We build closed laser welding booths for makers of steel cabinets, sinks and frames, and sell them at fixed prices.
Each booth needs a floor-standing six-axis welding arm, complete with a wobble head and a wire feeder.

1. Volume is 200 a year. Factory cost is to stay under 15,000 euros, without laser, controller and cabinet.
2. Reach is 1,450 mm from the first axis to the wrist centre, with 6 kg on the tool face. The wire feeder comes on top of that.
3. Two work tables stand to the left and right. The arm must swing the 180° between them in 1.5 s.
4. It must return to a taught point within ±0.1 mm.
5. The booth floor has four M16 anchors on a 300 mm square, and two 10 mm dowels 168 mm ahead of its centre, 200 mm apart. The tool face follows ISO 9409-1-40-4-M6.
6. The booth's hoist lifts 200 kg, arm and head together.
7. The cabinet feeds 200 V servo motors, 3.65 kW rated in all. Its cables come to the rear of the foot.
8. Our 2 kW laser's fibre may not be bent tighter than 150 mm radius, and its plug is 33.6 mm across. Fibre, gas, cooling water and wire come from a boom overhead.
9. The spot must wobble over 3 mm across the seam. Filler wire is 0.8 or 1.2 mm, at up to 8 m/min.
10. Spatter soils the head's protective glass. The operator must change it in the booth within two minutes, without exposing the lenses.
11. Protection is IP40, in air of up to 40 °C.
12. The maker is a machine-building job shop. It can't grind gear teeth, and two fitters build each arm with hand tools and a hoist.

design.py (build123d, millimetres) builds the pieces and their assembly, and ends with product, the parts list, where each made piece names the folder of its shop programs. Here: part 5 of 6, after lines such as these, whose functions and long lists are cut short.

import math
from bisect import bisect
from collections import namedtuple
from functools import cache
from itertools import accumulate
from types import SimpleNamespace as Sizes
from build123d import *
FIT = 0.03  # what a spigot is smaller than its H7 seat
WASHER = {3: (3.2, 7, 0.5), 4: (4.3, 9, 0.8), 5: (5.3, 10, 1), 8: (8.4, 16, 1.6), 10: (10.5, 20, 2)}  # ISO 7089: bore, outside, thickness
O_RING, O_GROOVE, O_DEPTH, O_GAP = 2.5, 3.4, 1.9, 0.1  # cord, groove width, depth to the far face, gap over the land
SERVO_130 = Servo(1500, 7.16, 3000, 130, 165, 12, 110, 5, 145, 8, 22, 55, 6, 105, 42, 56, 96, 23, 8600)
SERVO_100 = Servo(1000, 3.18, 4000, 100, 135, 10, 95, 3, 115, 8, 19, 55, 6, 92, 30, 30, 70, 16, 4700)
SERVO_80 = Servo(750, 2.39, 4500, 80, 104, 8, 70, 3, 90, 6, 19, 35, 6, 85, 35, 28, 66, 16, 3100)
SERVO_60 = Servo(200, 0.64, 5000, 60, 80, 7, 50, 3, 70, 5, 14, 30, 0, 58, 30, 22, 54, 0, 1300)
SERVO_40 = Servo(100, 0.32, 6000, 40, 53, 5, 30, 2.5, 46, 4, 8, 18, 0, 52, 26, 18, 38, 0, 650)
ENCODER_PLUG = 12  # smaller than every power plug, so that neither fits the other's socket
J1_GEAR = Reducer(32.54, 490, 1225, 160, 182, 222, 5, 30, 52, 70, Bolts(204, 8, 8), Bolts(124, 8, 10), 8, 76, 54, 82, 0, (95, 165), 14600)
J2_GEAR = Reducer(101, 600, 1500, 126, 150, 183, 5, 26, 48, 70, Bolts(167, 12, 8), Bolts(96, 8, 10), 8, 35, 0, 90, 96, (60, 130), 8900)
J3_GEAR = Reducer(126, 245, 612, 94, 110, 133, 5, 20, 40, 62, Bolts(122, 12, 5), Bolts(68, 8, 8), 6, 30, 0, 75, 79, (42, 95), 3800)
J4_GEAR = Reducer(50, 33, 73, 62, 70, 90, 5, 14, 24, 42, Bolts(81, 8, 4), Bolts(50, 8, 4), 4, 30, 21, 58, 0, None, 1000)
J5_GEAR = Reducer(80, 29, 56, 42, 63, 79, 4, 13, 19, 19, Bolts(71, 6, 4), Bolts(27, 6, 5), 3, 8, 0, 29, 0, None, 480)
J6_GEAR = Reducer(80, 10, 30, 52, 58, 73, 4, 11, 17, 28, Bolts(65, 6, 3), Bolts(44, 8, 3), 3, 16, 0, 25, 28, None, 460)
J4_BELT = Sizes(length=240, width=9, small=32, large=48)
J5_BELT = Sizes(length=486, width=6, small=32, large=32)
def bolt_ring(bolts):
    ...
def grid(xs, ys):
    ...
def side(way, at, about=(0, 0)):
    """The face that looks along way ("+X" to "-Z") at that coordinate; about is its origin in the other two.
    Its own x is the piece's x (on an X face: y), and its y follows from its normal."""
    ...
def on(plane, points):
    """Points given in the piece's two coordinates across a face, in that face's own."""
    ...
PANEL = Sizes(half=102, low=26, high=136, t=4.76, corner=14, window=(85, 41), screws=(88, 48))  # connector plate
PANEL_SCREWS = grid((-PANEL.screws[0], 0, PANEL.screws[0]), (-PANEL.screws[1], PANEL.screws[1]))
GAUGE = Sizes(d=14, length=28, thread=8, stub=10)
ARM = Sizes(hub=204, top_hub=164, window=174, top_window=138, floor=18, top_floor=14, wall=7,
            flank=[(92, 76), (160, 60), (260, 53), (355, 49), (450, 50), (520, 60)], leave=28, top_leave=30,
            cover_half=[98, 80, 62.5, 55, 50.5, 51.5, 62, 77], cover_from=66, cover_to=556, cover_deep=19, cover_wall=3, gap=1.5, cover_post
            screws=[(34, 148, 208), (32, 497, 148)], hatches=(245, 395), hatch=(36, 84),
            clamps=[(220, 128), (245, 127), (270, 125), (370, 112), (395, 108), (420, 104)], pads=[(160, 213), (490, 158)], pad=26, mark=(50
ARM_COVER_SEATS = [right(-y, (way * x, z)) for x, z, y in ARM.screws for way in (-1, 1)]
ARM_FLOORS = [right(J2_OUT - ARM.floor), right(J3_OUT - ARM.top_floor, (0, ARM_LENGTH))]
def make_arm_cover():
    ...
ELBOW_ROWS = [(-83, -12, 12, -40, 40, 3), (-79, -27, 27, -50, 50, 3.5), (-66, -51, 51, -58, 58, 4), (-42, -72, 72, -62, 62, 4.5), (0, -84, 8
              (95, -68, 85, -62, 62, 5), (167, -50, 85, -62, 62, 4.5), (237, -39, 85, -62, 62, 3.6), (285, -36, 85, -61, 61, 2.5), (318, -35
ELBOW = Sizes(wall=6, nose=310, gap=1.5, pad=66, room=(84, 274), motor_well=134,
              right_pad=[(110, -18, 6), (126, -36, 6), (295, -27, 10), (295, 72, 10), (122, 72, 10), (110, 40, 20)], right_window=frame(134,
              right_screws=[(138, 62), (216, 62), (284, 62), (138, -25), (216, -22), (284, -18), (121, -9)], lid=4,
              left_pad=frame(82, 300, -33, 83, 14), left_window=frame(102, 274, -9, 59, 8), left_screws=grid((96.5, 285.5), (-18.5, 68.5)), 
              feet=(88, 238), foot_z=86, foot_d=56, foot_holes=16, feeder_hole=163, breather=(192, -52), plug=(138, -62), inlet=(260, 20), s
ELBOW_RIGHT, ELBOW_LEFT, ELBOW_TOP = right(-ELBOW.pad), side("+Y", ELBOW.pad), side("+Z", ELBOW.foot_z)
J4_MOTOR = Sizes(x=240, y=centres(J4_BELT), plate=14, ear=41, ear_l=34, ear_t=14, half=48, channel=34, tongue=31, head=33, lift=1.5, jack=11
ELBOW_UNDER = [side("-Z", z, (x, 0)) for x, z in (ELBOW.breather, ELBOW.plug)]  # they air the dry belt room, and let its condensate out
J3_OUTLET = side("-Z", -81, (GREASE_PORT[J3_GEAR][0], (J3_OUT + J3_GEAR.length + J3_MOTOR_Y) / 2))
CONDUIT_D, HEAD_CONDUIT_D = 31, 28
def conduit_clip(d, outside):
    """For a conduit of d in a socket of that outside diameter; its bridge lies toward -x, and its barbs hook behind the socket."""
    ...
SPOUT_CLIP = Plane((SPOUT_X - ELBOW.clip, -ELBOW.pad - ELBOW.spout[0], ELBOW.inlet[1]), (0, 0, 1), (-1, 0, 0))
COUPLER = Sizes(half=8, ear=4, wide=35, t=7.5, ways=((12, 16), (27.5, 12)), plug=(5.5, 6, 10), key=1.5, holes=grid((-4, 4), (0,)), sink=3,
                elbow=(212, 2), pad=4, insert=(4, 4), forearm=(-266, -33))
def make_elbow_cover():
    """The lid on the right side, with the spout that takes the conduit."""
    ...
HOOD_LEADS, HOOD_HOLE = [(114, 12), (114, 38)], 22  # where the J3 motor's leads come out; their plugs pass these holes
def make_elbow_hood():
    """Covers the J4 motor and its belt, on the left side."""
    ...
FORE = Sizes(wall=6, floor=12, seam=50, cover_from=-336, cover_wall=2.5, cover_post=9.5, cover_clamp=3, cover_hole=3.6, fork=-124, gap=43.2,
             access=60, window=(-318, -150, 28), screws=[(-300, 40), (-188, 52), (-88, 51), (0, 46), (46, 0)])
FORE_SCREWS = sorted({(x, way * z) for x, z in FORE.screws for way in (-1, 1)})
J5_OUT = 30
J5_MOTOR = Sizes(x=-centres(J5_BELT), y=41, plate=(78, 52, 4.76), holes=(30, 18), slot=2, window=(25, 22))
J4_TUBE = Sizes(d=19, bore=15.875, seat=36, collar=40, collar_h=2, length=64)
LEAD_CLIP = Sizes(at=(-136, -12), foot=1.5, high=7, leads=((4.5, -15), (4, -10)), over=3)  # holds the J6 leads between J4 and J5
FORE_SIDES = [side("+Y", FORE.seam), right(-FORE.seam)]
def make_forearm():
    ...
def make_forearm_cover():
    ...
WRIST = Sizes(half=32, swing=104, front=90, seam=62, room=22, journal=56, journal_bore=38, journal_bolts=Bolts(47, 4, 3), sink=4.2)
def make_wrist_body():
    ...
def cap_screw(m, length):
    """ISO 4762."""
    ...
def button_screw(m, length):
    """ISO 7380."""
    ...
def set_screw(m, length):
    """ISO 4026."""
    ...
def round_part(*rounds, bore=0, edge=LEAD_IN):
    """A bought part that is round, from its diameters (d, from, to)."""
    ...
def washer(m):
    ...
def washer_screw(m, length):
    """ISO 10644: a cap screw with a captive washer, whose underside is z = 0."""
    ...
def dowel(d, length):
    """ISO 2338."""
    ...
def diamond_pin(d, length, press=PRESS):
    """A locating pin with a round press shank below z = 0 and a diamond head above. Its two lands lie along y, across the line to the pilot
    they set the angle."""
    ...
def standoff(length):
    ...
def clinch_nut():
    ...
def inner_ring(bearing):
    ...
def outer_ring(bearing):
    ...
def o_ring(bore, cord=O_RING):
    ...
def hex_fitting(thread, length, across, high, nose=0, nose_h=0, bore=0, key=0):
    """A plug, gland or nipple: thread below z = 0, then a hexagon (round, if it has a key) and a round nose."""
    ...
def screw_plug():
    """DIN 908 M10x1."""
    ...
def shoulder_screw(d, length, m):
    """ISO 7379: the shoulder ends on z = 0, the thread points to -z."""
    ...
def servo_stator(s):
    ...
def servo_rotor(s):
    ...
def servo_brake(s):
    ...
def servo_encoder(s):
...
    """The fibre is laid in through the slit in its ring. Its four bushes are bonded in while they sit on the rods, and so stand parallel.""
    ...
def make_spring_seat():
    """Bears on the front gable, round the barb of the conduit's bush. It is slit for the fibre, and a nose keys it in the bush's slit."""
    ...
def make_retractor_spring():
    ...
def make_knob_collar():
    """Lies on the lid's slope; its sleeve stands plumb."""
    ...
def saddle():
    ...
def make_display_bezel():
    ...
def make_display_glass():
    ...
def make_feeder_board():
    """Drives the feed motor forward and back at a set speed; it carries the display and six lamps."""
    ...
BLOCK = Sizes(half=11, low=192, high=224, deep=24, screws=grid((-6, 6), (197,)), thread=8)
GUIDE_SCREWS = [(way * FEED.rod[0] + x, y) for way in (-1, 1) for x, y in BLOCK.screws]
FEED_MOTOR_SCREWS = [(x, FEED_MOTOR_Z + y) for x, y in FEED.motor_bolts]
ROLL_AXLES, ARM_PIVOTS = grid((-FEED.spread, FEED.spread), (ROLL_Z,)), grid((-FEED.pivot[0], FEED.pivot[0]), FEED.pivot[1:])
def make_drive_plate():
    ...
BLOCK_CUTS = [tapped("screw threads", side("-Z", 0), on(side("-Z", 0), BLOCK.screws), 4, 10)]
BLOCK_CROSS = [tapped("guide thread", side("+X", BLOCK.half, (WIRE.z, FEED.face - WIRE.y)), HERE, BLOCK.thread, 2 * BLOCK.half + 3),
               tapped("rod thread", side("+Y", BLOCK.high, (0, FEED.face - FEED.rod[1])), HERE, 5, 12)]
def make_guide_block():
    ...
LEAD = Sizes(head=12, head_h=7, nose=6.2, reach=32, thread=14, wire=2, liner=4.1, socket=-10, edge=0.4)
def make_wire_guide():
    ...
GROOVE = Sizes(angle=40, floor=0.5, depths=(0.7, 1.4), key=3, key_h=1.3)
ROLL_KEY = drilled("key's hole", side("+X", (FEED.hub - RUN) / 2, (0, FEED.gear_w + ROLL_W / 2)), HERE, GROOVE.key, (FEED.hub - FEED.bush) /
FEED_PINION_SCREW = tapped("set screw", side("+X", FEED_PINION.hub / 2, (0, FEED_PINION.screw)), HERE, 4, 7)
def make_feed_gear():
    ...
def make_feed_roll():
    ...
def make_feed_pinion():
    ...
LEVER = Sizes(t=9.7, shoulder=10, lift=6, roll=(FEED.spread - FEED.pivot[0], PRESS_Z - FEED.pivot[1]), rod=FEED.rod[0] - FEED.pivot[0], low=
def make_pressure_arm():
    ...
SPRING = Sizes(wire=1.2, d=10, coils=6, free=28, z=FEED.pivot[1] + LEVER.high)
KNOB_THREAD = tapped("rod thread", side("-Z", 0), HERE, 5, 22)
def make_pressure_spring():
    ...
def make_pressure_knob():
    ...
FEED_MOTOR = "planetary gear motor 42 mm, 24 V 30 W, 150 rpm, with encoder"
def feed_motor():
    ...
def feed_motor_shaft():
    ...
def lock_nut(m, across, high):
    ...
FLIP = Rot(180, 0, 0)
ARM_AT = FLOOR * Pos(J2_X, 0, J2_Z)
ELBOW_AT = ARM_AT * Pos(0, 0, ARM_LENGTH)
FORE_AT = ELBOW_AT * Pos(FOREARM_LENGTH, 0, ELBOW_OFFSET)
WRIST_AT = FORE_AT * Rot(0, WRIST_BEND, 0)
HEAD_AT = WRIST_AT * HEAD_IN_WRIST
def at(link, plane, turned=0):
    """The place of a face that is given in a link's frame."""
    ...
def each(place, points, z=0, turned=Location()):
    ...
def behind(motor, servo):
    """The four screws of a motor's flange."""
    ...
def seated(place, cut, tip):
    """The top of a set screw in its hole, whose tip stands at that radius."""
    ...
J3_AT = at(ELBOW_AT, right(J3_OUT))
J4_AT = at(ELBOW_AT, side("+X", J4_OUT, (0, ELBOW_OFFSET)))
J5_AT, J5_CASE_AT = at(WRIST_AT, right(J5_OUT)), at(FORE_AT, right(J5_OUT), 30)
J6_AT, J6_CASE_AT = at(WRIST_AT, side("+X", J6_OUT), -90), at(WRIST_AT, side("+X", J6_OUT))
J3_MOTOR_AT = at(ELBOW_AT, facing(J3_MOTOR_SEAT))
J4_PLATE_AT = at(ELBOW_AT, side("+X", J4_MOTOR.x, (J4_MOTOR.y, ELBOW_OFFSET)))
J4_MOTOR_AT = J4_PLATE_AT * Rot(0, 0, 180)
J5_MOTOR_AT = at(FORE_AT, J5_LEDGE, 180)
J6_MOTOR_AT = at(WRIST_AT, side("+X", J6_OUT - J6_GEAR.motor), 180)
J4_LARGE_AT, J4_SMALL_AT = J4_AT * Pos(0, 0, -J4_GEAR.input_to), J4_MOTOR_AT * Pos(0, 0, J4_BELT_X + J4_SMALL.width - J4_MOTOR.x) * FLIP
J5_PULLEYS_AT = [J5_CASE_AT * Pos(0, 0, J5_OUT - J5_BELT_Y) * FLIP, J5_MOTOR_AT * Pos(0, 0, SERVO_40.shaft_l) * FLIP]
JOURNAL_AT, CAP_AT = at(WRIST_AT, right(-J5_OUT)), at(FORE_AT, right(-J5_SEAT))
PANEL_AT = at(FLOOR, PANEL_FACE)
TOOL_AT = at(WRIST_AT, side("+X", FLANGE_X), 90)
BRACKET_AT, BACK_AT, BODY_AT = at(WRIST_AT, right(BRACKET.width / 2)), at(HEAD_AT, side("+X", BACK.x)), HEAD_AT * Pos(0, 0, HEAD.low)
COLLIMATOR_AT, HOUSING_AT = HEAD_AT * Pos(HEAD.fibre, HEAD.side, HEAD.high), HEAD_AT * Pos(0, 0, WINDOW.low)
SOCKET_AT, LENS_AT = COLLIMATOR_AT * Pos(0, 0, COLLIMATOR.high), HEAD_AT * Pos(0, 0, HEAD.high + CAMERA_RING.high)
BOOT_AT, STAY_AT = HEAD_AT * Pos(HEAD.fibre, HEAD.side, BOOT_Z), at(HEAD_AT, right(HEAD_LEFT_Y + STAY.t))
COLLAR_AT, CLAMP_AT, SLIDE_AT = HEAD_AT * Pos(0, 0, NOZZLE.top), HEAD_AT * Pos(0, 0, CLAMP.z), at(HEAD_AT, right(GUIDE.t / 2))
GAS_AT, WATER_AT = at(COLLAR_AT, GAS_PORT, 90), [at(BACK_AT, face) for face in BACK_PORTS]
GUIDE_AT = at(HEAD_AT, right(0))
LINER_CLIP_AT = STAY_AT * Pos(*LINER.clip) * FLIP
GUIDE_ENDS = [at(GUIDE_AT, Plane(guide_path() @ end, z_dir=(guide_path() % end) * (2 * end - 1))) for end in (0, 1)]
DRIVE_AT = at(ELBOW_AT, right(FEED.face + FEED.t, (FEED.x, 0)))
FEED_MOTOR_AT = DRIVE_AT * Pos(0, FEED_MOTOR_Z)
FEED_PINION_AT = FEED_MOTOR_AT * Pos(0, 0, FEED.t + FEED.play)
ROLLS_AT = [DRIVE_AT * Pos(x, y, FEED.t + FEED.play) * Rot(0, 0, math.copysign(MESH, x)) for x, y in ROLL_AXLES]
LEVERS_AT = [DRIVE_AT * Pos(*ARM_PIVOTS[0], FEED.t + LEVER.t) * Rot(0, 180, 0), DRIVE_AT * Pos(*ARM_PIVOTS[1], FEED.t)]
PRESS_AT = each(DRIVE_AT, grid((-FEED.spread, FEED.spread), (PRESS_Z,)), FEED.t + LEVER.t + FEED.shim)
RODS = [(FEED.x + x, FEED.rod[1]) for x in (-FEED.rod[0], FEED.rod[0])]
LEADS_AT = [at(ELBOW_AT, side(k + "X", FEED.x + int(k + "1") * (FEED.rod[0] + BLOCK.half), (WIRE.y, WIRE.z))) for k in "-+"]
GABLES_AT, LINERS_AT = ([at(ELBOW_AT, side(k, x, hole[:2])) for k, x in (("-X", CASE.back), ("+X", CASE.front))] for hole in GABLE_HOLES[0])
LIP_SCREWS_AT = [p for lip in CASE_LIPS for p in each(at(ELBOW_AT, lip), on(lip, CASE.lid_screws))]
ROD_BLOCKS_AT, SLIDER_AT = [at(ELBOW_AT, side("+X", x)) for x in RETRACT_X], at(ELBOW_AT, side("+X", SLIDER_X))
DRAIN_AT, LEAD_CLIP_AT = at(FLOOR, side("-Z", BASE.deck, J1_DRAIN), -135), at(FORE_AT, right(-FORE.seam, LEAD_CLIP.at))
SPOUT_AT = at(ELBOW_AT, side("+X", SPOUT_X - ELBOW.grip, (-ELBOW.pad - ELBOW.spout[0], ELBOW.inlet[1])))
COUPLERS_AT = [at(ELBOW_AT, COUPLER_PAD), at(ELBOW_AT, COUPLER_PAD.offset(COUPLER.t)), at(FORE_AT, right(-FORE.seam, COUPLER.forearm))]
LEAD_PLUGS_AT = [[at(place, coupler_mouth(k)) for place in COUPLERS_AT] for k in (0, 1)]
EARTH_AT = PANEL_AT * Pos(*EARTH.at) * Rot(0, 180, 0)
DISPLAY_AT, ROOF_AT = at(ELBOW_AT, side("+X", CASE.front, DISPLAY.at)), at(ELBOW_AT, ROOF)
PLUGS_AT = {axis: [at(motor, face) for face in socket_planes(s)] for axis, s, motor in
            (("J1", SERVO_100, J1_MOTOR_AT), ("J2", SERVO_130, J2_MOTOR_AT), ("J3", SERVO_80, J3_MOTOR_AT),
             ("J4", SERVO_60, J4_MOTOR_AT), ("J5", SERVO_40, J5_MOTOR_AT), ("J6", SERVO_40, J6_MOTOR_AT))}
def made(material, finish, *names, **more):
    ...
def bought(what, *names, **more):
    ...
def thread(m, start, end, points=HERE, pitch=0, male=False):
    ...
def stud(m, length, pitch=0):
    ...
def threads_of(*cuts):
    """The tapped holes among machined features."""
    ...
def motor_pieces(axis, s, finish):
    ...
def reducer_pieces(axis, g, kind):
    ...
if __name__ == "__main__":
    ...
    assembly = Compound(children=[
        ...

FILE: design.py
        J3_MOTOR_AT * servo_brake(SERVO_80),  # J3 motor brake-1
        J3_MOTOR_AT * servo_encoder(SERVO_80),  # J3 motor encoder-1
        J3_MOTOR_AT * Pos(0, 0, SERVO_80.pilot_h + O_GAP - O_DEPTH / 2) * o_ring(SERVO_80.pilot - 15),  # J3 motor O-ring-1
        *[p * cap_screw(6, 18) for p in behind(J3_MOTOR_AT, SERVO_80)],  # J3 motor screw
        J3_AT * Pos(0, 0, input_web(J3_GEAR, SERVO_80)) * cap_screw(6, 20),  # J3 shaft screw-1
        J4_AT * reducer_case(J4_GEAR),  # J4 reducer case-1
        J4_AT * reducer_bearing(J4_GEAR),  # J4 reducer bearing-1
        J4_AT * reducer_output(J4_GEAR),  # J4 reducer output-1
        J4_AT * reducer_input(J4_GEAR),  # J4 reducer input-1
        J4_LARGE_AT * make_j4_reducer_pulley(),  # J4 reducer pulley-1
        seated(J4_LARGE_AT, pulley_screw(J4_LARGE), J4_LARGE.bore / 2 + 5.5) * set_screw(4, 6),  # J4 reducer pulley screw-1
        J4_AT * Pos(J4_GEAR.out.circle / 2, 0) * FLIP * diamond_pin(4, 8),  # J4 dowel-1
        *[p * cap_screw(4, 20) for p in each(J4_AT, bolt_ring(J4_GEAR.case), -J4_GEAR.front)],  # J4 case screw
        J4_PLATE_AT * make_j4_motor_plate(),  # J4 motor plate-1
        J4_MOTOR_AT * servo_stator(SERVO_60),  # J4 motor stator-1
        J4_MOTOR_AT * servo_rotor(SERVO_60),  # J4 motor rotor-1
        J4_MOTOR_AT * servo_brake(SERVO_60),  # J4 motor brake-1
        J4_MOTOR_AT * servo_encoder(SERVO_60),  # J4 motor encoder-1
        *[p * cap_screw(5, 16) for p in behind(J4_MOTOR_AT, SERVO_60)],  # J4 motor screw
        PLUGS_AT["J4"][0] * flat_plug(0),  # J4 motor plug-1
        PLUGS_AT["J4"][1] * flat_plug(1),  # J4 encoder plug-1
        J4_SMALL_AT * make_j4_motor_pulley(),  # J4 motor pulley-1
        seated(J4_SMALL_AT, pulley_screw(J4_SMALL), J4_SMALL.bore / 2 + 5.5) * set_screw(4, 6),  # J4 motor pulley screw-1
        *[p * set_screw(6, 16) for p in each(at(J4_PLATE_AT, J4_EARS), J4_JACKS, 16 - J4_MOTOR.ear_t - J4_MOTOR.lift)],  # J4 jack screw
        *[p * cap_screw(5, 25) for p in each(at(J4_PLATE_AT, J4_EARS), J4_LOCKS)],  # J4 plate screw
        J4_LARGE_AT * Pos(0, 0, (J4_LARGE.width - J4_BELT.width) / 2) * belt(J4_BELT),  # J4 belt-1
        at(ELBOW_AT, ELBOW_UNDER[0]) * hex_fitting(10, 8, 17, 7, 13, 12),  # Breather-1
        at(ELBOW_AT, ELBOW_UNDER[1]) * screw_plug(),  # Drain plug-1
        at(ELBOW_AT, J3_OUTLET) * screw_plug(),  # J3 outlet plug-1
        *[p * washer(8) for p in each(J3_AT, bolt_ring(J3_GEAR.out), ARM.top_floor)],  # J3 output washer
        *[p * cap_screw(8, 30) for p in each(J3_AT, bolt_ring(J3_GEAR.out), ARM.top_floor + WASHER[8][2])],  # J3 output screw
        *[at(ARM_AT, floor) * screw_plug() for floor in ARM_FLOORS],  # Grease plug
        ARM_AT * make_arm_cover(),  # Arm cover-1
        *[at(ARM_AT, seat.offset(ARM.cover_clamp)) * cap_screw(5, 12) for seat in ARM_COVER_SEATS],  # Arm cover screw
        FORE_AT * make_forearm(),  # Forearm-1
        J4_AT * FLIP * make_j4_cable_tube(),  # J4 cable tube-1
        J4_AT * Pos(0, 0, FORE.floor) * round_part((J4_TUBE.bore + 0.4, -8, 0), (J4_TUBE.d + 3, 0, 3), bore=13.4, edge=0.4),  # J4 cable bush-1
        *[p * washer_screw(4, 20) for p in each(J4_AT, bolt_ring(J4_GEAR.out), FORE.floor)],  # J4 output screw
        at(FORE_AT, side("+X", FORE.fork)) * round_part((FORE.access + 1.4, -11, -8.6), (FORE.access, -8.6, 0), (FORE.access + 4, 0, 2)),  # Blanking plug-1
        WRIST_AT * make_wrist_body(),  # Wrist body-1
        J5_CASE_AT * reducer_case(J5_GEAR),  # J5 reducer case-1
        J5_CASE_AT * reducer_bearing(J5_GEAR),  # J5 reducer bearing-1
        J5_AT * reducer_output(J5_GEAR),  # J5 reducer output-1
        J5_CASE_AT * reducer_input(J5_GEAR),  # J5 reducer input-1
        J5_AT * Pos(J5_GEAR.out.circle / 2, 0) * FLIP * diamond_pin(3, 6),  # J5 dowel-1
        *[p * cap_screw(4, 12) for p in each(J5_CASE_AT, bolt_ring(J5_GEAR.case), -J5_GEAR.back, FLIP)],  # J5 case screw
        *[p * cap_screw(5, 12) for p in each(J5_AT, bolt_ring(J5_GEAR.out), J5_OUT - WRIST.room - WRIST.sink)],  # J5 output screw
        JOURNAL_AT * make_j5_journal(),  # J5 journal-1
        *[p * cap_screw(3, 10) for p in each(JOURNAL_AT, bolt_ring(WRIST.journal_bolts), JOURNAL.flange)],  # J5 journal screw
        JOURNAL_AT * Pos(0, 0, JOURNAL.shoulder) * inner_ring(B6805),  # J5 bearing inner ring-1
        JOURNAL_AT * Pos(0, 0, JOURNAL.shoulder) * outer_ring(B6805),  # J5 bearing outer ring-1
        CAP_AT * Pos(0, 0, CAP_FLOOR - CAP.spring / 2) * wave_washer(),  # J5 wave washer-1
        CAP_AT * make_j5_bearing_cap(),  # J5 bearing cap-1
        *[p * cap_screw(4, 12) for p in each(CAP_AT, CAP_HOLES, CAP.flange)],  # J5 cap screw
        JOURNAL_AT * Pos(0, 0, JOURNAL.shoulder + B6805.width) * round_part((JOURNAL.bore + 0.4, -JOURNAL.shoulder - B6805.width, 0), (JOURNAL.bore + 4, 0, 1.5), bore=JOURNAL.bore - 2, edge=0.3),  # J5 cable bush-1
        J5_MOTOR_AT * make_j5_motor_plate(),  # J5 motor plate-1
        J5_MOTOR_AT * servo_stator(SERVO_40),  # J5 motor stator-1
        J5_MOTOR_AT * servo_rotor(SERVO_40),  # J5 motor rotor-1
        J5_MOTOR_AT * servo_brake(SERVO_40),  # J5 motor brake-1
        J5_MOTOR_AT * servo_encoder(SERVO_40),  # J5 motor encoder-1
        *[p * cap_screw(4, 10) for p in behind(J5_MOTOR_AT, SERVO_40)],  # J5 motor screw
        PLUGS_AT["J5"][0] * flat_plug(0),  # J5 motor plug-1
        PLUGS_AT["J5"][1] * flat_plug(1),  # J5 encoder plug-1
        *[p * washer(4) for p in each(J5_MOTOR_AT, J5_PLATE_HOLES, J5_MOTOR.plate[2])],  # J5 plate washer
        *[p * cap_screw(4, 12) for p in each(J5_MOTOR_AT, J5_PLATE_HOLES, J5_MOTOR.plate[2] + WASHER[4][2])],  # J5 plate screw
        *[p * make_j5_pulley() for p in J5_PULLEYS_AT],  # J5 pulley
        *[seated(p, pulley_screw(J5_PULLEY), J5_PULLEY.bore / 2 + 7.5) * set_screw(3, 8) for p in J5_PULLEYS_AT],  # J5 pulley screw
        at(FORE_AT, side("+Y", J5_BELT_Y + (J5_PULLEY.width - J5_BELT.width) / 2), 180) * belt(J5_BELT),  # J5 belt-1
        J6_CASE_AT * reducer_case(J6_GEAR, SERVO_40),  # J6 reducer case-1
        J6_CASE_AT * reducer_bearing(J6_GEAR),  # J6 reducer bearing-1
        J6_AT * reducer_output(J6_GEAR),  # J6 reducer output-1
        J6_MOTOR_AT * Pos(0, 0, J6_GEAR.motor) * reducer_input(J6_GEAR, SERVO_40),  # J6 reducer input-1
        J6_MOTOR_AT * servo_stator(SERVO_40),  # J6 motor stator-1
        J6_MOTOR_AT * servo_rotor(SERVO_40),  # J6 motor rotor-1
        J6_MOTOR_AT * servo_brake(SERVO_40),  # J6 motor brake-1
        J6_MOTOR_AT * servo_encoder(SERVO_40),  # J6 motor encoder-1
        *[p * cap_screw(4, 10) for p in behind(J6_MOTOR_AT, SERVO_40)],  # J6 motor screw
        PLUGS_AT["J6"][0] * flat_plug(0),  # J6 motor plug-1
        PLUGS_AT["J6"][1] * flat_plug(1),  # J6 encoder plug-1
        J6_AT * Pos(0, 0, input_web(J6_GEAR, SERVO_40)) * cap_screw(3, 10),  # J6 shaft screw-1
        J6_AT * Pos(J6_GEAR.out.circle / 2, 0) * FLIP * diamond_pin(3, 6),  # J6 dowel-1
        *[p * cap_screw(3, 12) for p in each(J6_CASE_AT, bolt_ring(J6_GEAR.case), -J6_GEAR.front)],  # J6 case screw
        TOOL_AT * make_tool_flange(),  # Tool flange-1
        *[p * cap_screw(3, 12) for p in each(J6_AT, bolt_ring(J6_GEAR.out), FLANGE.web - FLANGE.sink)],  # J6 output screw
        LEAD_CLIP_AT * lead_clip(),  # Lead clip-1
        LEAD_CLIP_AT * Pos(0, 0, LEAD_CLIP.foot) * cap_screw(3, 8),  # Lead clip screw-1
        *[p * make_forearm_cover() for p in [FORE_AT, FORE_AT * FLIP]],  # Forearm cover
        *[p * cap_screw(3, 8) for p in [p for face in FORE_SIDES for p in each(at(FORE_AT, face), FORE_SCREWS, FORE.cover_clamp)]],  # Forearm cover screw
        ELBOW_AT * make_elbow_cover(),  # Elbow cover-1
        SPOUT_AT * spout_grommet(),  # Spout grommet-1
        at(ELBOW_AT, SPOUT_CLIP) * conduit_clip(CONDUIT_D, ELBOW.spout[1]),  # Spout clip-1
        *[p * round_part((COUPLER.insert[0], -COUPLER.insert[1], 0), bore=3, edge=0) for p in each(COUPLERS_AT[0], COUPLER.holes)],  # Coupler insert
        *[p * lead_coupler() for p in COUPLERS_AT],  # Lead coupler
        *[p * cap_screw(3, 16) for p in each(COUPLERS_AT[1], COUPLER.holes, COUPLER.t - COUPLER.sink)],  # Elbow coupler screw
        *[p * cap_screw(3, 10) for p in each(COUPLERS_AT[2], COUPLER.holes, COUPLER.t - COUPLER.sink)],  # Forearm coupler screw
        *[p * lead_plug(0) for p in LEAD_PLUGS_AT[0]],  # Lead power plug
        *[p * lead_plug(1) for p in LEAD_PLUGS_AT[1]],  # Lead encoder plug
        *[p * button_screw(4, 10) for p in each(at(ELBOW_AT, ELBOW_RIGHT), ELBOW.right_screws, ELBOW.lid)],  # Elbow cover screw
        ELBOW_AT * make_elbow_hood(),  # Elbow hood-1
        *[at(ELBOW_AT, side("+Y", ELBOW.pad + ELBOW.hood, p)) * round_part((HOOD_HOLE + 2, -4.5, -3), (HOOD_HOLE, -3, 0), (HOOD_HOLE + 3, 0, 1.5), bore=6.5, edge=0.4) for p in HOOD_LEADS],  # Hood grommet
        *[p * cap_screw(4, 12) for p in each(at(ELBOW_AT, ELBOW_LEFT), on(ELBOW_LEFT, ELBOW.left_screws), 4)],  # Elbow hood screw
        PLUGS_AT["J3"][0] * round_plug(SERVO_80.plug),  # J3 motor plug-1
        PLUGS_AT["J3"][1] * round_plug(ENCODER_PLUG),  # J3 encoder plug-1
        PANEL_AT * make_connector_plate(),  # Connector plate-1
        *[p * standoff(BATTERY.stand) for p in each(PANEL_AT, BATTERY_SCREWS)],  # Battery standoff
        PANEL_AT * Pos(*BATTERY.at, BATTERY.stand) * make_battery_board(),  # Battery board-1
        *[p * button_screw(3, 6) for p in each(PANEL_AT, BATTERY_SCREWS, BATTERY.stand + BATTERY.t)],  # Battery board screw
        PANEL_AT * Pos(*BATTERY.lead) * round_part((7.5, -1.5, 0), (BATTERY.lead_d, 0, PANEL.t), (9, PANEL.t, PANEL.t + 1.5), bore=2.5, edge=0.4),  # Battery grommet-1
        PANEL_AT * Pos(*BATTERY.at, PANEL.t) * make_battery_cover(),  # Battery cover-1
        *[p * button_screw(4, 8) for p in each(PANEL_AT, BATTERY_EARS, PANEL.t + BATTERY.ear[1])],  # Battery cover screw
        PANEL_AT * Pos(*POWER_SHELL.at, PANEL.t) * connector(POWER_SHELL),  # Power connector-1
        *[p * cap_screw(4, 8) for p in each(PANEL_AT, shell_screws(POWER_SHELL), PANEL.t + 3)],  # Power connector screw
        PANEL_AT * Pos(*SIGNAL_SHELL.at, PANEL.t) * connector(SIGNAL_SHELL),  # Base connector-1
        *[p * cap_screw(3, 8) for p in each(PANEL_AT, shell_screws(SIGNAL_SHELL), PANEL.t + 3)],  # Connector screw
        PANEL_AT * Pos(*DRAIN.at, PANEL.t) * drain_union(),  # J1 drain union-1
        PANEL_AT * Pos(*DRAIN.at, PANEL.t + DRAIN.high) * screw_plug(),  # J1 drain plug-1
        PANEL_AT * Pos(*EARTH.outside, PANEL.t) * washer(5),  # Bonding washer-1
        PANEL_AT * Pos(*EARTH.outside, PANEL.t + WASHER[5][2]) * cap_screw(5, 8),  # Bonding screw-1
        EARTH_AT * round_part((8, 0, EARTH.washer), bore=WASHER[4][0], edge=0),  # Earth lock washer-1
        EARTH_AT * Pos(0, 0, EARTH.washer) * earth_lug(),  # Earth lug-1
        EARTH_AT * Pos(0, 0, EARTH.washer + EARTH.lug) * cap_screw(4, 6),  # Earth screw-1
        *[p * cap_screw(5, 12) for p in each(PANEL_AT, PANEL_SCREWS, PANEL.t)],  # Connector plate screw
        TOOL_AT * Pos(ISO_FACE.bolts.circle / 2, 0) * diamond_pin(6, 12),  # Tool dowel-1
        TOOL_AT * make_head_adapter(),  # Head adapter-1
        *[p * cap_screw(6, 16) for p in each(TOOL_AT, bolt_ring(ISO_FACE.bolts), ADAPTER.t - 6.5)],  # Adapter screw
        TOOL_AT * Pos(*ADAPTER.dowels[0], ADAPTER.t - 6) * dowel(ADAPTER.dowel, 12),  # Bracket dowel-1
        TOOL_AT * Pos(*ADAPTER.dowels[1], ADAPTER.t) * diamond_pin(ADAPTER.dowel, 12),  # Bracket diamond pin-1
        BRACKET_AT * make_head_bracket(),  # Head bracket-1
        *[p * cap_screw(6, 20) for p in each(TOOL_AT, ADAPTER.screws, ADAPTER.t + BRACKET.grip)],  # Bracket screw
        at(BRACKET_AT, BRACKET_DOWELS) * Pos(BACK.dowels[0], 0, -8) * dowel(BACK.dowel, 16),  # Head dowel-1
        at(BRACKET_AT, BRACKET_DOWELS) * Pos(BACK.dowels[1], 0) * diamond_pin(BACK.dowel, 16),  # Head diamond pin-1
        BACK_AT * make_head_back_plate(),  # Head back plate-1
        *[p * cap_screw(6, 20) for p in each(BACK_AT, grid((0,), BACK.bracket), BACK.t - 7)],  # Back plate screw
        *[p * elbow_fitting(WATER) for p in WATER_AT],  # Water fitting
        BODY_AT * make_head_body(),  # Head body-1
        BACK_AT * Pos(*BACK.pins[0], BACK.t - 6) * dowel(BACK.pin, 12),  # Body dowel-1
        BACK_AT * Pos(*BACK.pins[1], BACK.t) * FLIP * diamond_pin(BACK.pin, 12),  # Body diamond pin-1
        *[at(BODY_AT, seat) * scanner() for seat in GALVO_SEATS],  # Scanner
        *[p * cap_screw(3, 12) for p in [p for seat in GALVO_SEATS for p in each(at(BODY_AT, seat), HEAD.galvo_screws, 7)]],  # Scanner screw
        at(BODY_AT, HEAD_FRONT) * make_mirror_cover(),  # Mirror cover-1
        *[p * cap_screw(3, 8) for p in each(at(BODY_AT, HEAD_FRONT), HEAD.cover_screws, HEAD.cover - 3.2)],  # Mirror cover screw
        at(BODY_AT, WAY_PLUG) * hex_fitting(20, 6.5, 24, 3, key=8),  # Beam way plug-1
        at(BODY_AT, SPLITTER_KEY.offset(-10.5)) * dowel(HEAD.key, 10),  # Beam splitter dowel-1
        HEAD_AT * Pos(0, 0, HEAD.splitter_z) * beam_splitter(),  # Beam splitter-1
        at(BODY_AT, SPLITTER_SCREW.offset(8 - HEAD.half + (HEAD.splitter - 0.1) / 2)) * set_screw(4, 8),  # Beam splitter screw-1
        HEAD_AT * Pos(0, 0, HEAD.high) * make_camera_ring(),  # Camera ring-1

        LENS_AT * round_part((CAMERA_RING.lens, -8, 0), (32, 0, LENS_LENGTH), (25.4, LENS_LENGTH, LENS_LENGTH + 4.5)),  # Camera lens-1
        LENS_AT * Pos(0, 0, LENS_LENGTH) * camera(),  # Camera-1
        COLLIMATOR_AT * make_collimator_housing(),  # Collimator housing-1
        COLLIMATOR_AT * Pos(0, 0, COLLIMATOR.lens_z) * round_part((COLLIMATOR.lens - 0.1, 0, COLLIMATOR.lens_t), edge=0.3),  # Collimating lens-1
        COLLIMATOR_AT * Pos(0, 0, SPACER_Z - COLLIMATOR.squeezed / 2) * o_ring(20),  # Collimator O-ring-1
        COLLIMATOR_AT * Pos(0, 0, SPACER_Z) * make_lens_spacer(),  # Lens spacer-1
        SOCKET_AT * round_part((COLLIMATOR.lens - 0.2, -COLLIMATOR.nose, -8), (COLLIMATOR.socket, -8, 0), (38, 0, FIBRE.socket), bore=16),  # Fibre socket-1
        *[p * hex_fitting(5, 4, 8, 4) for p in each(at(BODY_AT, HEAD_FOOT), PURGE_PORTS)],  # Purge plug
        HOUSING_AT * make_window_housing(),  # Window housing-1
        HOUSING_AT * Pos(0, 0, HOUSING_H - WINDOW.lens_h - WINDOW.fixed_h) * round_part((WINDOW.fixed - 0.1, 0, WINDOW.fixed_t), edge=0.2),  # Fixed window-1
        HOUSING_AT * Pos(0, 0, HOUSING_H - WINDOW.lens_h) * round_part((WINDOW.lens - 0.1, 0, WINDOW.lens_t), edge=0.3),  # Focusing lens-1
        HOUSING_AT * Pos(0, 0, HOUSING_H - (WINDOW.lens_h - WINDOW.lens_t) / 2) * o_ring(25),  # Focusing lens O-ring-1
        COLLAR_AT * make_nozzle_collar(),  # Nozzle collar-1
        *[p * cap_screw(4, 50) for p in each(COLLAR_AT, HEAD.stack, COLLAR.sink, FLIP)],  # Stack screw
        HOUSING_AT * make_window_drawer(),  # Window drawer-1
        HOUSING_AT * Pos(0, 0, DRAWER_H - WINDOW.glass_h) * round_part((WINDOW.glass, 0, WINDOW.glass_t), edge=0.2),  # Protective window-1
        HOUSING_AT * Pos(0, 0, DRAWER_H - WINDOW.glass_h + WINDOW.glass_t) * window_seal(),  # Window seal-1
        *[p * cap_screw(3, 10) for p in each(at(HOUSING_AT, HOUSING_FRONT), grid((-WINDOW.screw_y, WINDOW.screw_y), (0,)), WINDOW.bar)],  # Drawer screw
        GAS_AT * elbow_fitting(GAS),  # Gas fitting-1
        *[p * button_screw(3, 6) for p in each(at(COLLAR_AT, COLLAR_FRONT), COLLAR.screws)],  # Collar front screw
        HEAD_AT * make_nozzle_stem(),  # Nozzle stem-1
        HEAD_AT * make_nozzle_tube(),  # Nozzle tube-1
        HEAD_AT * make_nozzle_tip(),  # Nozzle tip-1
        *[p * cap_screw(5, 25) for p in each(BACK_AT, BACK.screws, 0, FLIP)],  # Head body screw
        STAY_AT * make_conduit_stay(),  # Conduit stay-1
        *[p * cap_screw(5, 16) for p in each(STAY_AT, HEAD.stay_screws, 0, FLIP)],  # Stay screw
        LINER_CLIP_AT * liner_clip(),  # Liner clip-1
        LINER_CLIP_AT * Pos(0, 0, LINER.foot) * cap_screw(4, 8),  # Liner clip screw-1
        SOCKET_AT * fibre_plug(),  # Fibre plug-1
        BOOT_AT * make_conduit_boot(),  # Conduit boot-1
        *[p * round_part((BOOT.insert[0], -BOOT.insert[1], 0), bore=4, edge=0) for p in each(STAY_AT, STAY_BOOT_SCREWS, STAY.t, FLIP)],  # Boot insert
        *[p * cap_screw(4, 12) for p in each(STAY_AT, STAY_BOOT_SCREWS, 0, FLIP)],  # Boot screw
        at(BOOT_AT, BOOT_CLIP) * conduit_clip(HEAD_CONDUIT_D, BOOT.socket),  # Boot clip-1
        CLAMP_AT * make_guide_clamp(),  # Guide clamp-1
        at(CLAMP_AT, CLAMP_SEAT) * cap_screw(4, 16),  # Clamp screw-1
        SLIDE_AT * make_guide_slide(),  # Guide slide-1
        GUIDE_AT * make_guide_tube(),  # Guide tube-1
        SLIDE_AT * Pos(GUIDE_HOLD.X, GUIDE_HOLD.Y, (GUIDE.t + GUIDE.d) / 2 + 4) * set_screw(3, 4),  # Guide screw-1
        GUIDE_ENDS[0] * tube_end(8, 18, 1.6),  # Liner coupling-1
        GUIDE_ENDS[1] * tube_end(5.5, GUIDE.tip, 1.3),  # Wire tip-1
        SLIDE_AT * Pos(CLAMP.pin, CLAMP.z + CLAMP.t / 2, GUIDE.t) * washer(4),  # Slide washer-1
        SLIDE_AT * Pos(CLAMP.pin, CLAMP.z + CLAMP.t / 2, GUIDE.t + WASHER[4][2]) * cap_screw(4, 20),  # Slide screw-1
        *[p * make_feeder_spacer() for p in each(ELBOW_AT, grid(ELBOW.feet, (0,)), ELBOW.foot_z)],  # Feeder spacer
        ELBOW_AT * make_feeder_case(),  # Feeder case-1
        *[p * clinch_nut() for p in each(at(ELBOW_AT, CASE_FRONT), SHELF.screws, -SHEET, FLIP)],  # Shelf nut
        *[p * Pos(0, 0, -SHEET) * FLIP * clinch_nut() for p in LIP_SCREWS_AT],  # Lid nut
        *[p * standoff(DISPLAY.stand) for p in each(DISPLAY_AT, DISPLAY.screws, 0, FLIP)],  # Display standoff
        DISPLAY_AT * make_display_glass(),  # Display glass-1
        DISPLAY_AT * make_display_bezel(),  # Display bezel-1
        *[p * button_screw(3, 10) for p in each(DISPLAY_AT, DISPLAY.screws, DISPLAY.t)],  # Bezel screw
        ELBOW_AT * make_feeder_shelf(),  # Feeder shelf-1
        *[p * button_screw(3, 6) for p in each(at(ELBOW_AT, CASE_FRONT), SHELF.screws, BRACKET_T)],  # Shelf screw
        ELBOW_AT * Pos(ELBOW.feeder_hole, 0, SHELF.z) * lead_grommet(BRACKET_T + SHEET),  # Feeder grommet-1
        ELBOW_AT * Pos(ELBOW.feeder_hole, 0, ELBOW_ROWS[7][2] - ELBOW.wall - 0.5) * lead_grommet(ELBOW.wall + 0.5),  # Elbow grommet-1
        DRIVE_AT * make_drive_plate(),  # Drive plate-1
        FEED_MOTOR_AT * feed_motor(),  # Feed motor-1
        FEED_MOTOR_AT * feed_motor_shaft(),  # Feed motor shaft-1
        *[p * cap_screw(3, 12) for p in each(DRIVE_AT, FEED_MOTOR_SCREWS, FEED.t - 6)],  # Feed motor screw
        FEED_PINION_AT * make_feed_pinion(),  # Feed pinion-1
        seated(FEED_PINION_AT, FEED_PINION_SCREW, FEED.axle / 2 + 4.5) * set_screw(4, 5),  # Feed pinion screw-1
        *[p * make_feed_gear() for p in ROLLS_AT],  # Feed gear
        *[at(p, ROLL_KEY.plane.offset(1.2 - 6)) * round_part((GROOVE.key + 0.04, 0, 6), bore=1.8, edge=0.3) for p in ROLLS_AT],  # Roll key
        *[p * Pos(0, 0, FEED.gear_w) * make_feed_roll() for p in ROLLS_AT],  # Feed roll
        *[p * Pos(0, 0, FEED.length) * round_part((FEED.washer[0], 0, FEED.washer[1]), bore=FEED.axle + 0.2, edge=0.2) for p in ROLLS_AT],  # Roll washer
        *[p * Pos(0, 0, (FEED.length - 16) / 2) * round_part((FEED.bush + 0.04, 0, 16), bore=FEED.axle + 0.02, edge=0.3) for p in ROLLS_AT],  # Roll bush
        *[p * shoulder_screw(FEED.axle, 20, 6) for p in each(DRIVE_AT, ROLL_AXLES, FEED.t)],  # Roll axle
        *[p * make_guide_block() for p in each(DRIVE_AT, grid((-FEED.rod[0], FEED.rod[0]), (0,)), FEED.t)],  # Guide block
        *[p * cap_screw(4, 20) for p in each(DRIVE_AT, GUIDE_SCREWS, 0, FLIP)],  # Guide block screw
        *[p * make_pressure_arm() for p in LEVERS_AT],  # Pressure arm
        *[p * shoulder_screw(FEED.axle, LEVER.shoulder, 6) for p in each(DRIVE_AT, ARM_PIVOTS, FEED.t)],  # Arm pivot
        *[p * Pos(0, 0, -FEED.shim) * round_part((12, 0, FEED.shim), bore=8.1, edge=0) for p in PRESS_AT],  # Inner shim
        *[p * inner_ring(B608) for p in PRESS_AT],  # Pressure roll hub
        *[p * outer_ring(B608) for p in PRESS_AT],  # Pressure roll
        *[p * Pos(0, 0, B608.width) * round_part((12, 0, FEED.shim), bore=8.1, edge=0) for p in PRESS_AT],  # Outer shim
        *[p * Pos(0, 0, B608.width + FEED.shim) * cap_screw(8, 20) for p in PRESS_AT],  # Pressure roll screw
        *[p * round_part((5, -KNOB.rod, 0)) for p in each(ELBOW_AT, RODS, BLOCK.high - 10 + KNOB.rod)],  # Pressure rod
        *[p * make_pressure_spring() for p in each(ELBOW_AT, RODS, SPRING.z)],  # Pressure spring
        *[p * make_pressure_knob() for p in each(ELBOW_AT, RODS, KNOB.z)],  # Pressure knob
        *[p * cap_screw(5, 16) for p in each(ELBOW_AT, BLOCK_SCREWS, SHELF.z, FLIP)],  # Drive plate screw
        *[p * make_wire_guide() for p in LEADS_AT],  # Wire guide
        GABLES_AT[0] * conduit_glide(CASE.conduit_d[0], RETRACT.collar[0] + 2),  # Conduit inlet bush-1
        GABLES_AT[1] * conduit_glide(CASE.conduit_d[1], HEAD_CONDUIT_D + 0.8),  # Conduit gland-1
        LINERS_AT[1] * round_part((24, 0, 2), bore=CASE.guide_d, edge=0.4),  # Liner washer-1
        *[p * hex_fitting(10, 7, 15, 3, 9, 4, 4.2) for p in [LINERS_AT[0], LINERS_AT[1] * Pos(0, 0, 2)]],  # Liner fitting
        *[p * Pos(0, 0, -SHEET) * FLIP * lock_nut(10, 14, 3) for p in LINERS_AT],  # Liner nut
        *[p * cap_screw(6, 30) for p in each(ELBOW_AT, FEET_SCREWS, CASE_INSIDE)],  # Feeder screw
        DISPLAY_AT * Pos(0, 0, -DISPLAY.stand - BATTERY.t) * make_feeder_board(),  # Feeder board-1
        *[p * round_part((3, -6, 0), (6, 0, 5), (12, 5, 7.5), edge=0.3) for p in each(DISPLAY_AT, DISPLAY.screws, -DISPLAY.stand - BATTERY.t, FLIP)],  # Feeder board screw
        *[p * make_rod_block() for p in ROD_BLOCKS_AT],  # Rod block
        *[p * round_part((RETRACT.rod - FIT, 0, RETRACT_X[1] - RETRACT_X[0] + RETRACT.block)) for p in each(ROD_BLOCKS_AT[0], RETRACT.rods)],  # Retractor rod
        SLIDER_AT * make_conduit_slider(),  # Conduit slider-1
        *[p * round_part((RETRACT.bush[0], 0, RETRACT.bush[1]), bore=RETRACT.rod + RETRACT.play, edge=0.3) for p in each(SLIDER_AT, RETRACT.rods, 0.5) + each(SLIDER_AT, RETRACT.rods, RETRACT.slider - 0.5, FLIP)],  # Slider bush
        SLIDER_AT * Pos(*CASE.conduit) * conduit_collar(),  # Conduit collar-1
        GABLES_AT[1] * Pos(0, 0, -SHEET) * Rot(0, 180, 0) * make_spring_seat(),  # Spring seat-1
        SLIDER_AT * Pos(*CASE.conduit, RETRACT.ring_t) * make_retractor_spring(),  # Retractor spring-1
        *[p * button_screw(4, 10) for p in each(ELBOW_AT, grid(TAB_X, TAB.screws), CASE.ridge)],  # Rod block screw
        ELBOW_AT * make_feeder_lid(),  # Feeder lid-1
        *[p * clinch_nut() for p in each(ROOF_AT, COLLAR_SCREWS + SADDLE_SCREWS, -SHEET, FLIP)],  # Roof nut
        *[p * Pos(0, 0, SHEET) * button_screw(3, 5) for p in LIP_SCREWS_AT],  # Lid screw
        *[p * button_screw(4, 12) for p in each(ELBOW_AT, grid(TAB_X, (TAB.lid_screw,)), CASE.ridge + SHEET)],  # Lid top screw
        *[p * make_knob_collar() for p in each(ROOF_AT, KNOBS)],  # Knob collar
        *[p * button_screw(3, 6) for p in each(ROOF_AT, COLLAR_SCREWS, 2.5)],  # Collar screw
        *[p * saddle() for p in each(ROOF_AT, SADDLES)],  # Hose saddle
        *[p * button_screw(3, 6) for p in each(ROOF_AT, SADDLE_SCREWS, 3)],  # Saddle screw
    ])

    product = {
        "name": "Six-axis laser welding robot, 1450 mm, 6 kg",
        "yearly": 200,
        "pieces": {
            **made("cast iron", "#2b2b2d paint", "Base"),
            **made("mild steel S235", "steel", "J1 cable tube"),
            **made("cast iron", "white paint", "Turret"),
            **made("alloy steel 42CrMo4", "steel", "J1 wheel", "J1 pinion", "Feed pinion", "Feed gear", "Feed roll"),
            **made("steel C45", "blackened steel", "Zero pin", threads=stud(GAUGE.thread, GAUGE.stub)),
            **made("ABS", "white paint", "Turret cover", "Arm cover", "Forearm cover", "Elbow hood"),
            **made("aluminium A356", "white paint", "Lower arm", "Elbow housing", "Forearm", "Wrist body"),
            **made("aluminium 6061-T6", "aluminium", "J4 reducer pulley", "J4 motor plate", "J4 motor pulley", "J4 cable tube", "J5 bearing cap", "J5 pulley", "Drive plate", "Pressure arm", "Rod block", "Harness clamp"),
            **made("steel C45", "steel", "J5 journal"),
            **made("mild steel S235", "zinc steel", "J5 motor plate", "Connector plate"),
            **made("steel C45", "#8c9094 zinc steel", "Tool flange"),
            **made("PA12", "white paint", "Elbow cover"),
            **made("PA12", "black plastic", "Conduit boot", "Conduit slider", "Battery cover", "Harness bar", "Spring seat"),
            **made("FR4", "green", "Battery board"),
            **made("aluminium 6061-T6", "#7d8388 aluminium", "Head adapter", "Head bracket", "Guide clamp", "Feeder spacer"),
            **made("aluminium 6061-T6", "#d8dadc aluminium", "Head back plate", "Mirror cover", "Window housing", "Guide slide", "Conduit stay"),
            **made("aluminium 6061-T6", "#d8dadc aluminium", "Head body", threads=threads_of(*HEAD_CUTS)),
            **made("aluminium 6061-T6", "#d8dadc aluminium", "Camera ring", threads=stud(CAMERA_RING.thread, 8, 1.5) + thread(CAMERA_RING.lens, CAMERA_RING.high, -8, pitch=1.5)),
            **made("aluminium 6061-T6", "#d8dadc aluminium", "Collimator housing", threads=stud(COLLIMATOR.thread, 8, 1.5) + thread(COLLIMATOR.socket, COLLIMATOR.high, COLLIMATOR.high - 10, pitch=1.5)),
            **made("aluminium 6061-T6", "black aluminium", "Lens spacer"),
            **made("aluminium 6061-T6", "#e0201c aluminium", "Nozzle collar", threads=threads_of(*COLLAR_CUTS)),
            **made("aluminium 6061-T6", "#e0201c aluminium", "Window drawer"),
            **made("aluminium 6061-T6", "#7d8388 aluminium", "Nozzle stem", threads=thread(COLLAR.thread, NOZZLE.top, NOZZLE.top + NOZZLE.thread, pitch=1.5, male=True)),
            **made("aluminium 6061-T6", "#7d8388 aluminium", "Nozzle tube", threads=thread(NOZZLE.throat, NOZZLE.tip, NOZZLE.tip + 11, pitch=1)),
            **made("copper", "nickel", "Nozzle tip", threads=thread(NOZZLE.throat, NOZZLE.tip, NOZZLE.tip + 8, pitch=1, male=True)),
            **made("stainless steel 304", "steel", "Guide tube"),
            **made("steel DC01", "white paint", "Feeder case", "Feeder shelf", "Feeder lid"),
            **made("acrylic", "#2a2424 plastic", "Display glass"),
            **made("aluminium 6061-T6", "#d9c9a3 aluminium", "Display bezel"),
            **made("aluminium 6061-T6", "aluminium", "Guide block", threads=threads_of(*BLOCK_CUTS, *BLOCK_CROSS)),
            **made("spring steel", "steel", "Pressure spring", "Retractor spring"),
            **made("aluminium 6061-T6", "#7d8388 aluminium", "Pressure knob", threads=threads_of(KNOB_THREAD)),
            **made("brass C360", "brass", "Wire guide", threads=thread(BLOCK.thread, -2, -LEAD.thread, male=True)),
            **made("FR4", "black", "Feeder board"),
            **made("PA12", "#c8c8c8 paint", "Knob collar"),
            **reducer_pieces("J1", J1_GEAR, "hollow cycloidal"),
            **motor_pieces("J1", SERVO_100, "black paint"),
            **reducer_pieces("J2", J2_GEAR, "cycloidal"),
            **motor_pieces("J2", SERVO_130, "white paint"),
            **reducer_pieces("J3", J3_GEAR, "cycloidal"),
            **motor_pieces("J3", SERVO_80, "white paint"),
            **reducer_pieces("J4", J4_GEAR, "hollow strain wave"),
            **motor_pieces("J4", SERVO_60, "black paint"),
            **reducer_pieces("J5", J5_GEAR, "strain wave"),
            **bought("BEARING 6805", "J5 bearing inner ring", "J5 bearing outer ring"),
            **motor_pieces("J5", SERVO_40, "black paint"),
            **reducer_pieces("J6", J6_GEAR, "strain wave"),
            **motor_pieces("J6", SERVO_40, "black paint"),
            **bought(FEED_MOTOR, "Feed motor", material="steel", finish="black paint", grams=620, threads=thread(3, 0, -8, FEED.motor_bolts)),
            **bought(FEED_MOTOR, "Feed motor shaft", material="steel", finish="steel", grams=30),
            **bought("BEARING 608", "Pressure roll hub", "Pressure roll"),
            **bought("CLINCH M3", "Shelf nut", "Lid nut", "Roof nut"),
            **bought("INSERT M3x4", "Coupler insert"),
            **bought("INSERT M4x6", "Boot insert"),
            **bought("ISO2338 3x10", "Beam splitter dowel"),
            **bought("spring pin ISO 8752 3x6", "Roll key", material="spring steel", finish="blackened steel", grams=0.2),
            **bought("diamond locating pin 3x6, hardened", "J5 dowel", "J6 dowel", material="steel", finish="steel", grams=0.3),
            **bought("diamond locating pin 4x8, hardened", "J4 dowel", material="steel", finish="steel", grams=0.6),
            **bought("ISO2338 4x12", "Body dowel"),
            **bought("diamond locating pin 4x12, hardened", "Body diamond pin", material="steel", finish="steel", grams=0.9),
            **bought("ISO2338 5x12", "Bracket dowel"),
            **bought("diamond locating pin 5x12, hardened", "Bracket diamond pin", material="steel", finish="steel", grams=1.4),
            **bought("ISO2338 5x16", "Head dowel"),
            **bought("diamond locating pin 5x16, hardened", "Head diamond pin", material="steel", finish="steel", grams=1.9),
            **bought("diamond locating pin 6x12, hardened", "J3 dowel", "Tool dowel", material="steel", finish="steel", grams=2.1),
            **bought("diamond locating pin 8x16, hardened", "J1 dowel", "J2 dowel", material="steel", finish="steel", grams=5),
            **bought("ISO4026 M3x4", "Guide screw"),
            **bought("ISO4026 M3x8", "J5 pulley screw"),
            **bought("ISO4026 M4x5", "Feed pinion screw"),
            **bought("ISO4026 M4x6", "J4 reducer pulley screw", "J4 motor pulley screw"),
            **bought("ISO4026 M4x8", "Beam splitter screw"),
            **bought("ISO4026 M6x6", "J1 pinion screw"),
            **bought("ISO4026 M6x16", "J4 jack screw"),
            **bought("ISO4762 M10x35", "J1 output screw"),
            **bought("ISO4762 M10x35", "J2 output screw", finish="zinc steel"),
            **bought("ISO4762 M3x10", "J5 journal screw", "J6 shaft screw", "Drawer screw", "Forearm coupler screw"),
            **bought("ISO4762 M3x12", "J6 case screw", "J6 output screw", "Scanner screw", "Feed motor screw"),
            **bought("ISO4762 M3x16", "Elbow coupler screw"),
            **bought("ISO4762 M3x8", "Forearm cover screw", "Connector screw", "Mirror cover screw", "Lead clip screw"),
            **bought("ISO4762 M4x10", "J5 motor screw", "J6 motor screw"),
            **bought("ISO4762 M4x12", "Conduit elbow screw", "J5 case screw", "J5 cap screw", "J5 plate screw", "Elbow hood screw", "Boot screw"),
            **bought("ISO4762 M4x16", "Clamp screw", "Harness pinch screw"),
            **bought("ISO4762 M4x20", "J4 case screw", "Slide screw", "Guide block screw"),
            **bought("ISO4762 M4x50", "Stack screw"),
            **bought("ISO4762 M4x6", "Earth screw"),
            **bought("ISO4762 M4x8", "Power connector screw", "Liner clip screw"),
            **bought("ISO4762 M5x8", "Bonding screw"),
            **bought("ISO4762 M5x12", "Turret cover screw", "Arm cover screw", "J5 output screw", "Connector plate screw"),
            **bought("ISO4762 M5x16", "J1 wheel screw", "J4 motor screw", "Drive plate screw", "Stay screw"),
            **bought("ISO4762 M5x25", "Head body screw", "J4 plate screw"),
            **bought("ISO4762 M5x30", "J3 case screw"),
            **bought("ISO4762 M5x55", "Harness clamp screw"),
            **bought("ISO4762 M5x65", "Harness bar screw"),
            **bought("ISO4762 M6x16", "Adapter screw"),
            **bought("ISO4762 M6x18", "J3 motor screw"),
            **bought("ISO4762 M6x20", "J2 shaft screw", "J3 shaft screw", "Bracket screw", "Back plate screw"),
            **bought("ISO4762 M6x30", "Feeder screw"),
            **bought("ISO4762 M8x20", "J1 motor screw", "Pressure roll screw"),
            **bought("ISO4762 M8x25", "J2 motor screw"),
            **bought("ISO4762 M8x30", "J3 output screw", finish="zinc steel"),
            **bought("ISO4762 M8x40", "J1 case screw", "J2 case screw"),
            **bought("ISO7089 M10", "J2 output washer"),
            **bought("ISO7089 M4", "J5 plate washer", "Slide washer"),
            **bought("ISO7089 M5", "Bonding washer"),
            **bought("ISO7089 M8", "J3 output washer"),
            **bought("ISO7380 M3x10", "Bezel screw"),
            **bought("ISO7380 M3x5", "Lid screw"),
            **bought("ISO7380 M3x6", "Battery board screw", "Shelf screw", "Collar screw", "Saddle screw", "Collar front screw"),
            **bought("ISO7380 M4x8", "Battery cover screw"),
            **bought("ISO7380 M4x10", "Elbow cover screw", "Rod block screw"),
            **bought("ISO7380 M4x12", "Lid top screw"),
            **bought("ORING 130x2.5", "J2 case O-ring"),
            **bought("ORING 165x2.5", "J1 case O-ring"),
            **bought("ORING 20x2.5", "Collimator O-ring"),
            **bought("ORING 25x2.5", "Focusing lens O-ring"),
            **bought("ORING 42x2.5", "J3 output O-ring"),
            **bought("ORING 55x2.5", "J3 motor O-ring"),
            **bought("ORING 60x2.5", "J2 output O-ring"),
            **bought("ORING 80x2.5", "J1 motor O-ring"),
            **bought("ORING 95x2.5", "J1 output O-ring", "J2 motor O-ring", "J3 case O-ring"),
            **bought("ROD M5x65", "Pressure rod"),
            **bought("STANDOFF M3x10", "Battery standoff"),
            **bought("STANDOFF M3x14", "Display standoff"),
            **bought("blanking plug M20x1.5 with seal", "Beam way plug", material="aluminium", finish="black aluminium", grams=9, threads=stud(20, 6.5, 1.5)),
            **bought("blanking plug M5 with seal", "Purge plug", material="brass", finish="brass", grams=2, threads=stud(5, 4)),
            **bought("blanking plug for a 60 mm hole", "Blanking plug", material="rubber EPDM", finish="#e8e8e8 rubber", grams=20),
            **bought("blanking plug for a 7 mm hole", "Arm plug", "Base plug", material="rubber EPDM", finish="#e8e8e8 rubber", grams=0.3),
            **bought("breather plug M10x1", "Breather", material="steel", finish="blackened steel", grams=22, threads=stud(10, 8, 1)),
            **bought("camera lens 50 mm, C-mount", "Camera lens", material="aluminium", finish="black plastic", grams=60, threads=stud(CAMERA_RING.lens, 8, 1.5) + thread(25.4, LENS_LENGTH, LENS_LENGTH + 4.5, pitch=0.794, male=True)),
            **bought("collimating lens D25.9 F50, fused silica", "Collimating lens", material="glass", finish="clear", grams=6),
            **bought("hex socket cap screw with captive washer, ISO 10644 M4x20, 12.9", "J4 output screw", material="steel", finish="blackened steel", grams=3, threads=stud(4, 19.2)),
            **bought("dichroic mirror 1080 nm in its keyed sleeve", "Beam splitter", material="aluminium", finish="black aluminium", grams=45),
            **bought("water-cooled fibre plug 2 kW with screw lock and interlock contacts", "Fibre plug", material="steel", finish="black plastic", grams=280, threads=thread(16, FIBRE.socket, 9, pitch=1, male=True)),
            **bought("fibre socket M30x1.5 with screw lock", "Fibre socket", material="aluminium", finish="aluminium", grams=70, threads=stud(COLLIMATOR.socket, 8, 1.5) + thread(16, FIBRE.socket, 5, pitch=1)),
            **bought("flanged 90 degree fitting for 31 mm corrugated conduit", "Conduit elbow", material="PA6", finish="black plastic", grams=70),
            **bought("focusing lens D30 F220, fused silica", "Focusing lens", material="glass", finish="clear", grams=12),
            **bought("galvanometer scanner with mirror, 15 V 2 A", "Scanner", material="aluminium", finish="#d2a648 aluminium", grams=210),
            **bought("split grommet for a 12 mm hole in a 4.5 mm wall, for leads of 4 and 3.5", "Feeder grommet", material="rubber EPDM", finish="black rubber", grams=1),
            **bought("split grommet for a 12 mm hole in a 6 mm wall, for leads of 4 and 3.5", "Elbow grommet", material="rubber EPDM", finish="black rubber", grams=1),
            **bought("grommet 2.5 for a 6 mm hole", "Battery grommet", material="rubber EPDM", finish="black rubber", grams=0.4),
            **bought("hardened shaft 12 f7 x 246", "Retractor rod", material="steel", finish="steel", grams=218),
            **bought("split grommet 6.5 for a 22 mm hole", "Hood grommet", material="rubber EPDM", finish="black rubber", grams=3),
            **bought("keyed box receptacle MIL-DTL-5015 28-21, 37 poles, for signals", "Base connector", material="aluminium", finish="#55583f aluminium", grams=95),
            **bought("keyed box receptacle MIL-DTL-5015 40-9, 500 V, 1 x 46 A, 22 x 23 A, 24 x 13 A", "Power connector", material="aluminium", finish="#55583f aluminium", grams=210),
            **bought("keyed circular encoder plug 12 mm, 8 poles", "J1 encoder plug", "J2 encoder plug", "J3 encoder plug", material="PA6", finish="black plastic", grams=18),
            **bought("keyed circular power plug 16 mm, 250 V 20 A", "J1 motor plug", "J3 motor plug", material="PA6", finish="black plastic", grams=25),
            **bought("keyed circular power plug 23 mm, 630 V 30 A", "J2 motor plug", material="PA6", finish="black plastic", grams=60),
            **bought("keyed flat encoder plug 10 x 8, 6 poles", "J4 encoder plug", "J5 encoder plug", "J6 encoder plug", material="PA6", finish="black plastic", grams=2),
            **bought("keyed flat power plug 13 x 8, 250 V 6 A", "J4 motor plug", "J5 motor plug", "J6 motor plug", material="PA6", finish="black plastic", grams=3),
            **bought("keyed in-line socket housing for a 6-pole power plug, 250 V 6 A, and a 6-pole encoder plug", "Lead coupler", material="PA6", finish="black plastic", grams=5),
            **bought("keyed in-line encoder plug 12 x 5.5 with latch, 6 poles", "Lead encoder plug", material="PA6", finish="black plastic", grams=1.5),
            **bought("keyed in-line power plug 16 x 5.5 with latch, 250 V 6 A", "Lead power plug", material="PA6", finish="black plastic", grams=2),
            **bought("knurled thumb screw DIN 464 M3x6", "Feeder board screw", material="steel", finish="zinc steel", grams=3, threads=stud(3, 6)),
            **bought("wave spring washer 32x36.5x0.3 for a 37 mm bearing, 2 free, 45 N at 1", "J5 wave washer", material="spring steel", finish="steel", grams=0.6, flexible=True),
            **bought("liner coupling M4x0.5", "Liner coupling", material="brass", finish="brass", grams=7, threads=thread(GUIDE.d, 1 - GUIDE.thread, 0, pitch=0.5)),
            **bought("rubber-lined P-clip DIN 3016 for 4 mm", "Liner clip", material="steel", finish="zinc steel", grams=3),
            **bought("nylon washer 10.5x24x2", "Liner washer", material="PA6", finish="#3a3c40 plastic", grams=0.8),
            **bought("lock nut M10x1", "Liner nut", material="brass", finish="nickel", grams=2, threads=thread(10, 0, 3, pitch=1)),
            **bought("locking clip for 28 mm conduit", "Boot clip", material="PA6", finish="black plastic", grams=0.5),
            **bought("locking clip for 31 mm corrugated conduit", "Spout clip", material="PA6", finish="#e8e8e8 plastic", grams=0.5),
            **bought("protective window D28x3, fused silica", "Protective window", material="glass", finish="clear", grams=4),
            **bought("protective window D26x2, fused silica", "Fixed window", material="glass", finish="clear", grams=2),
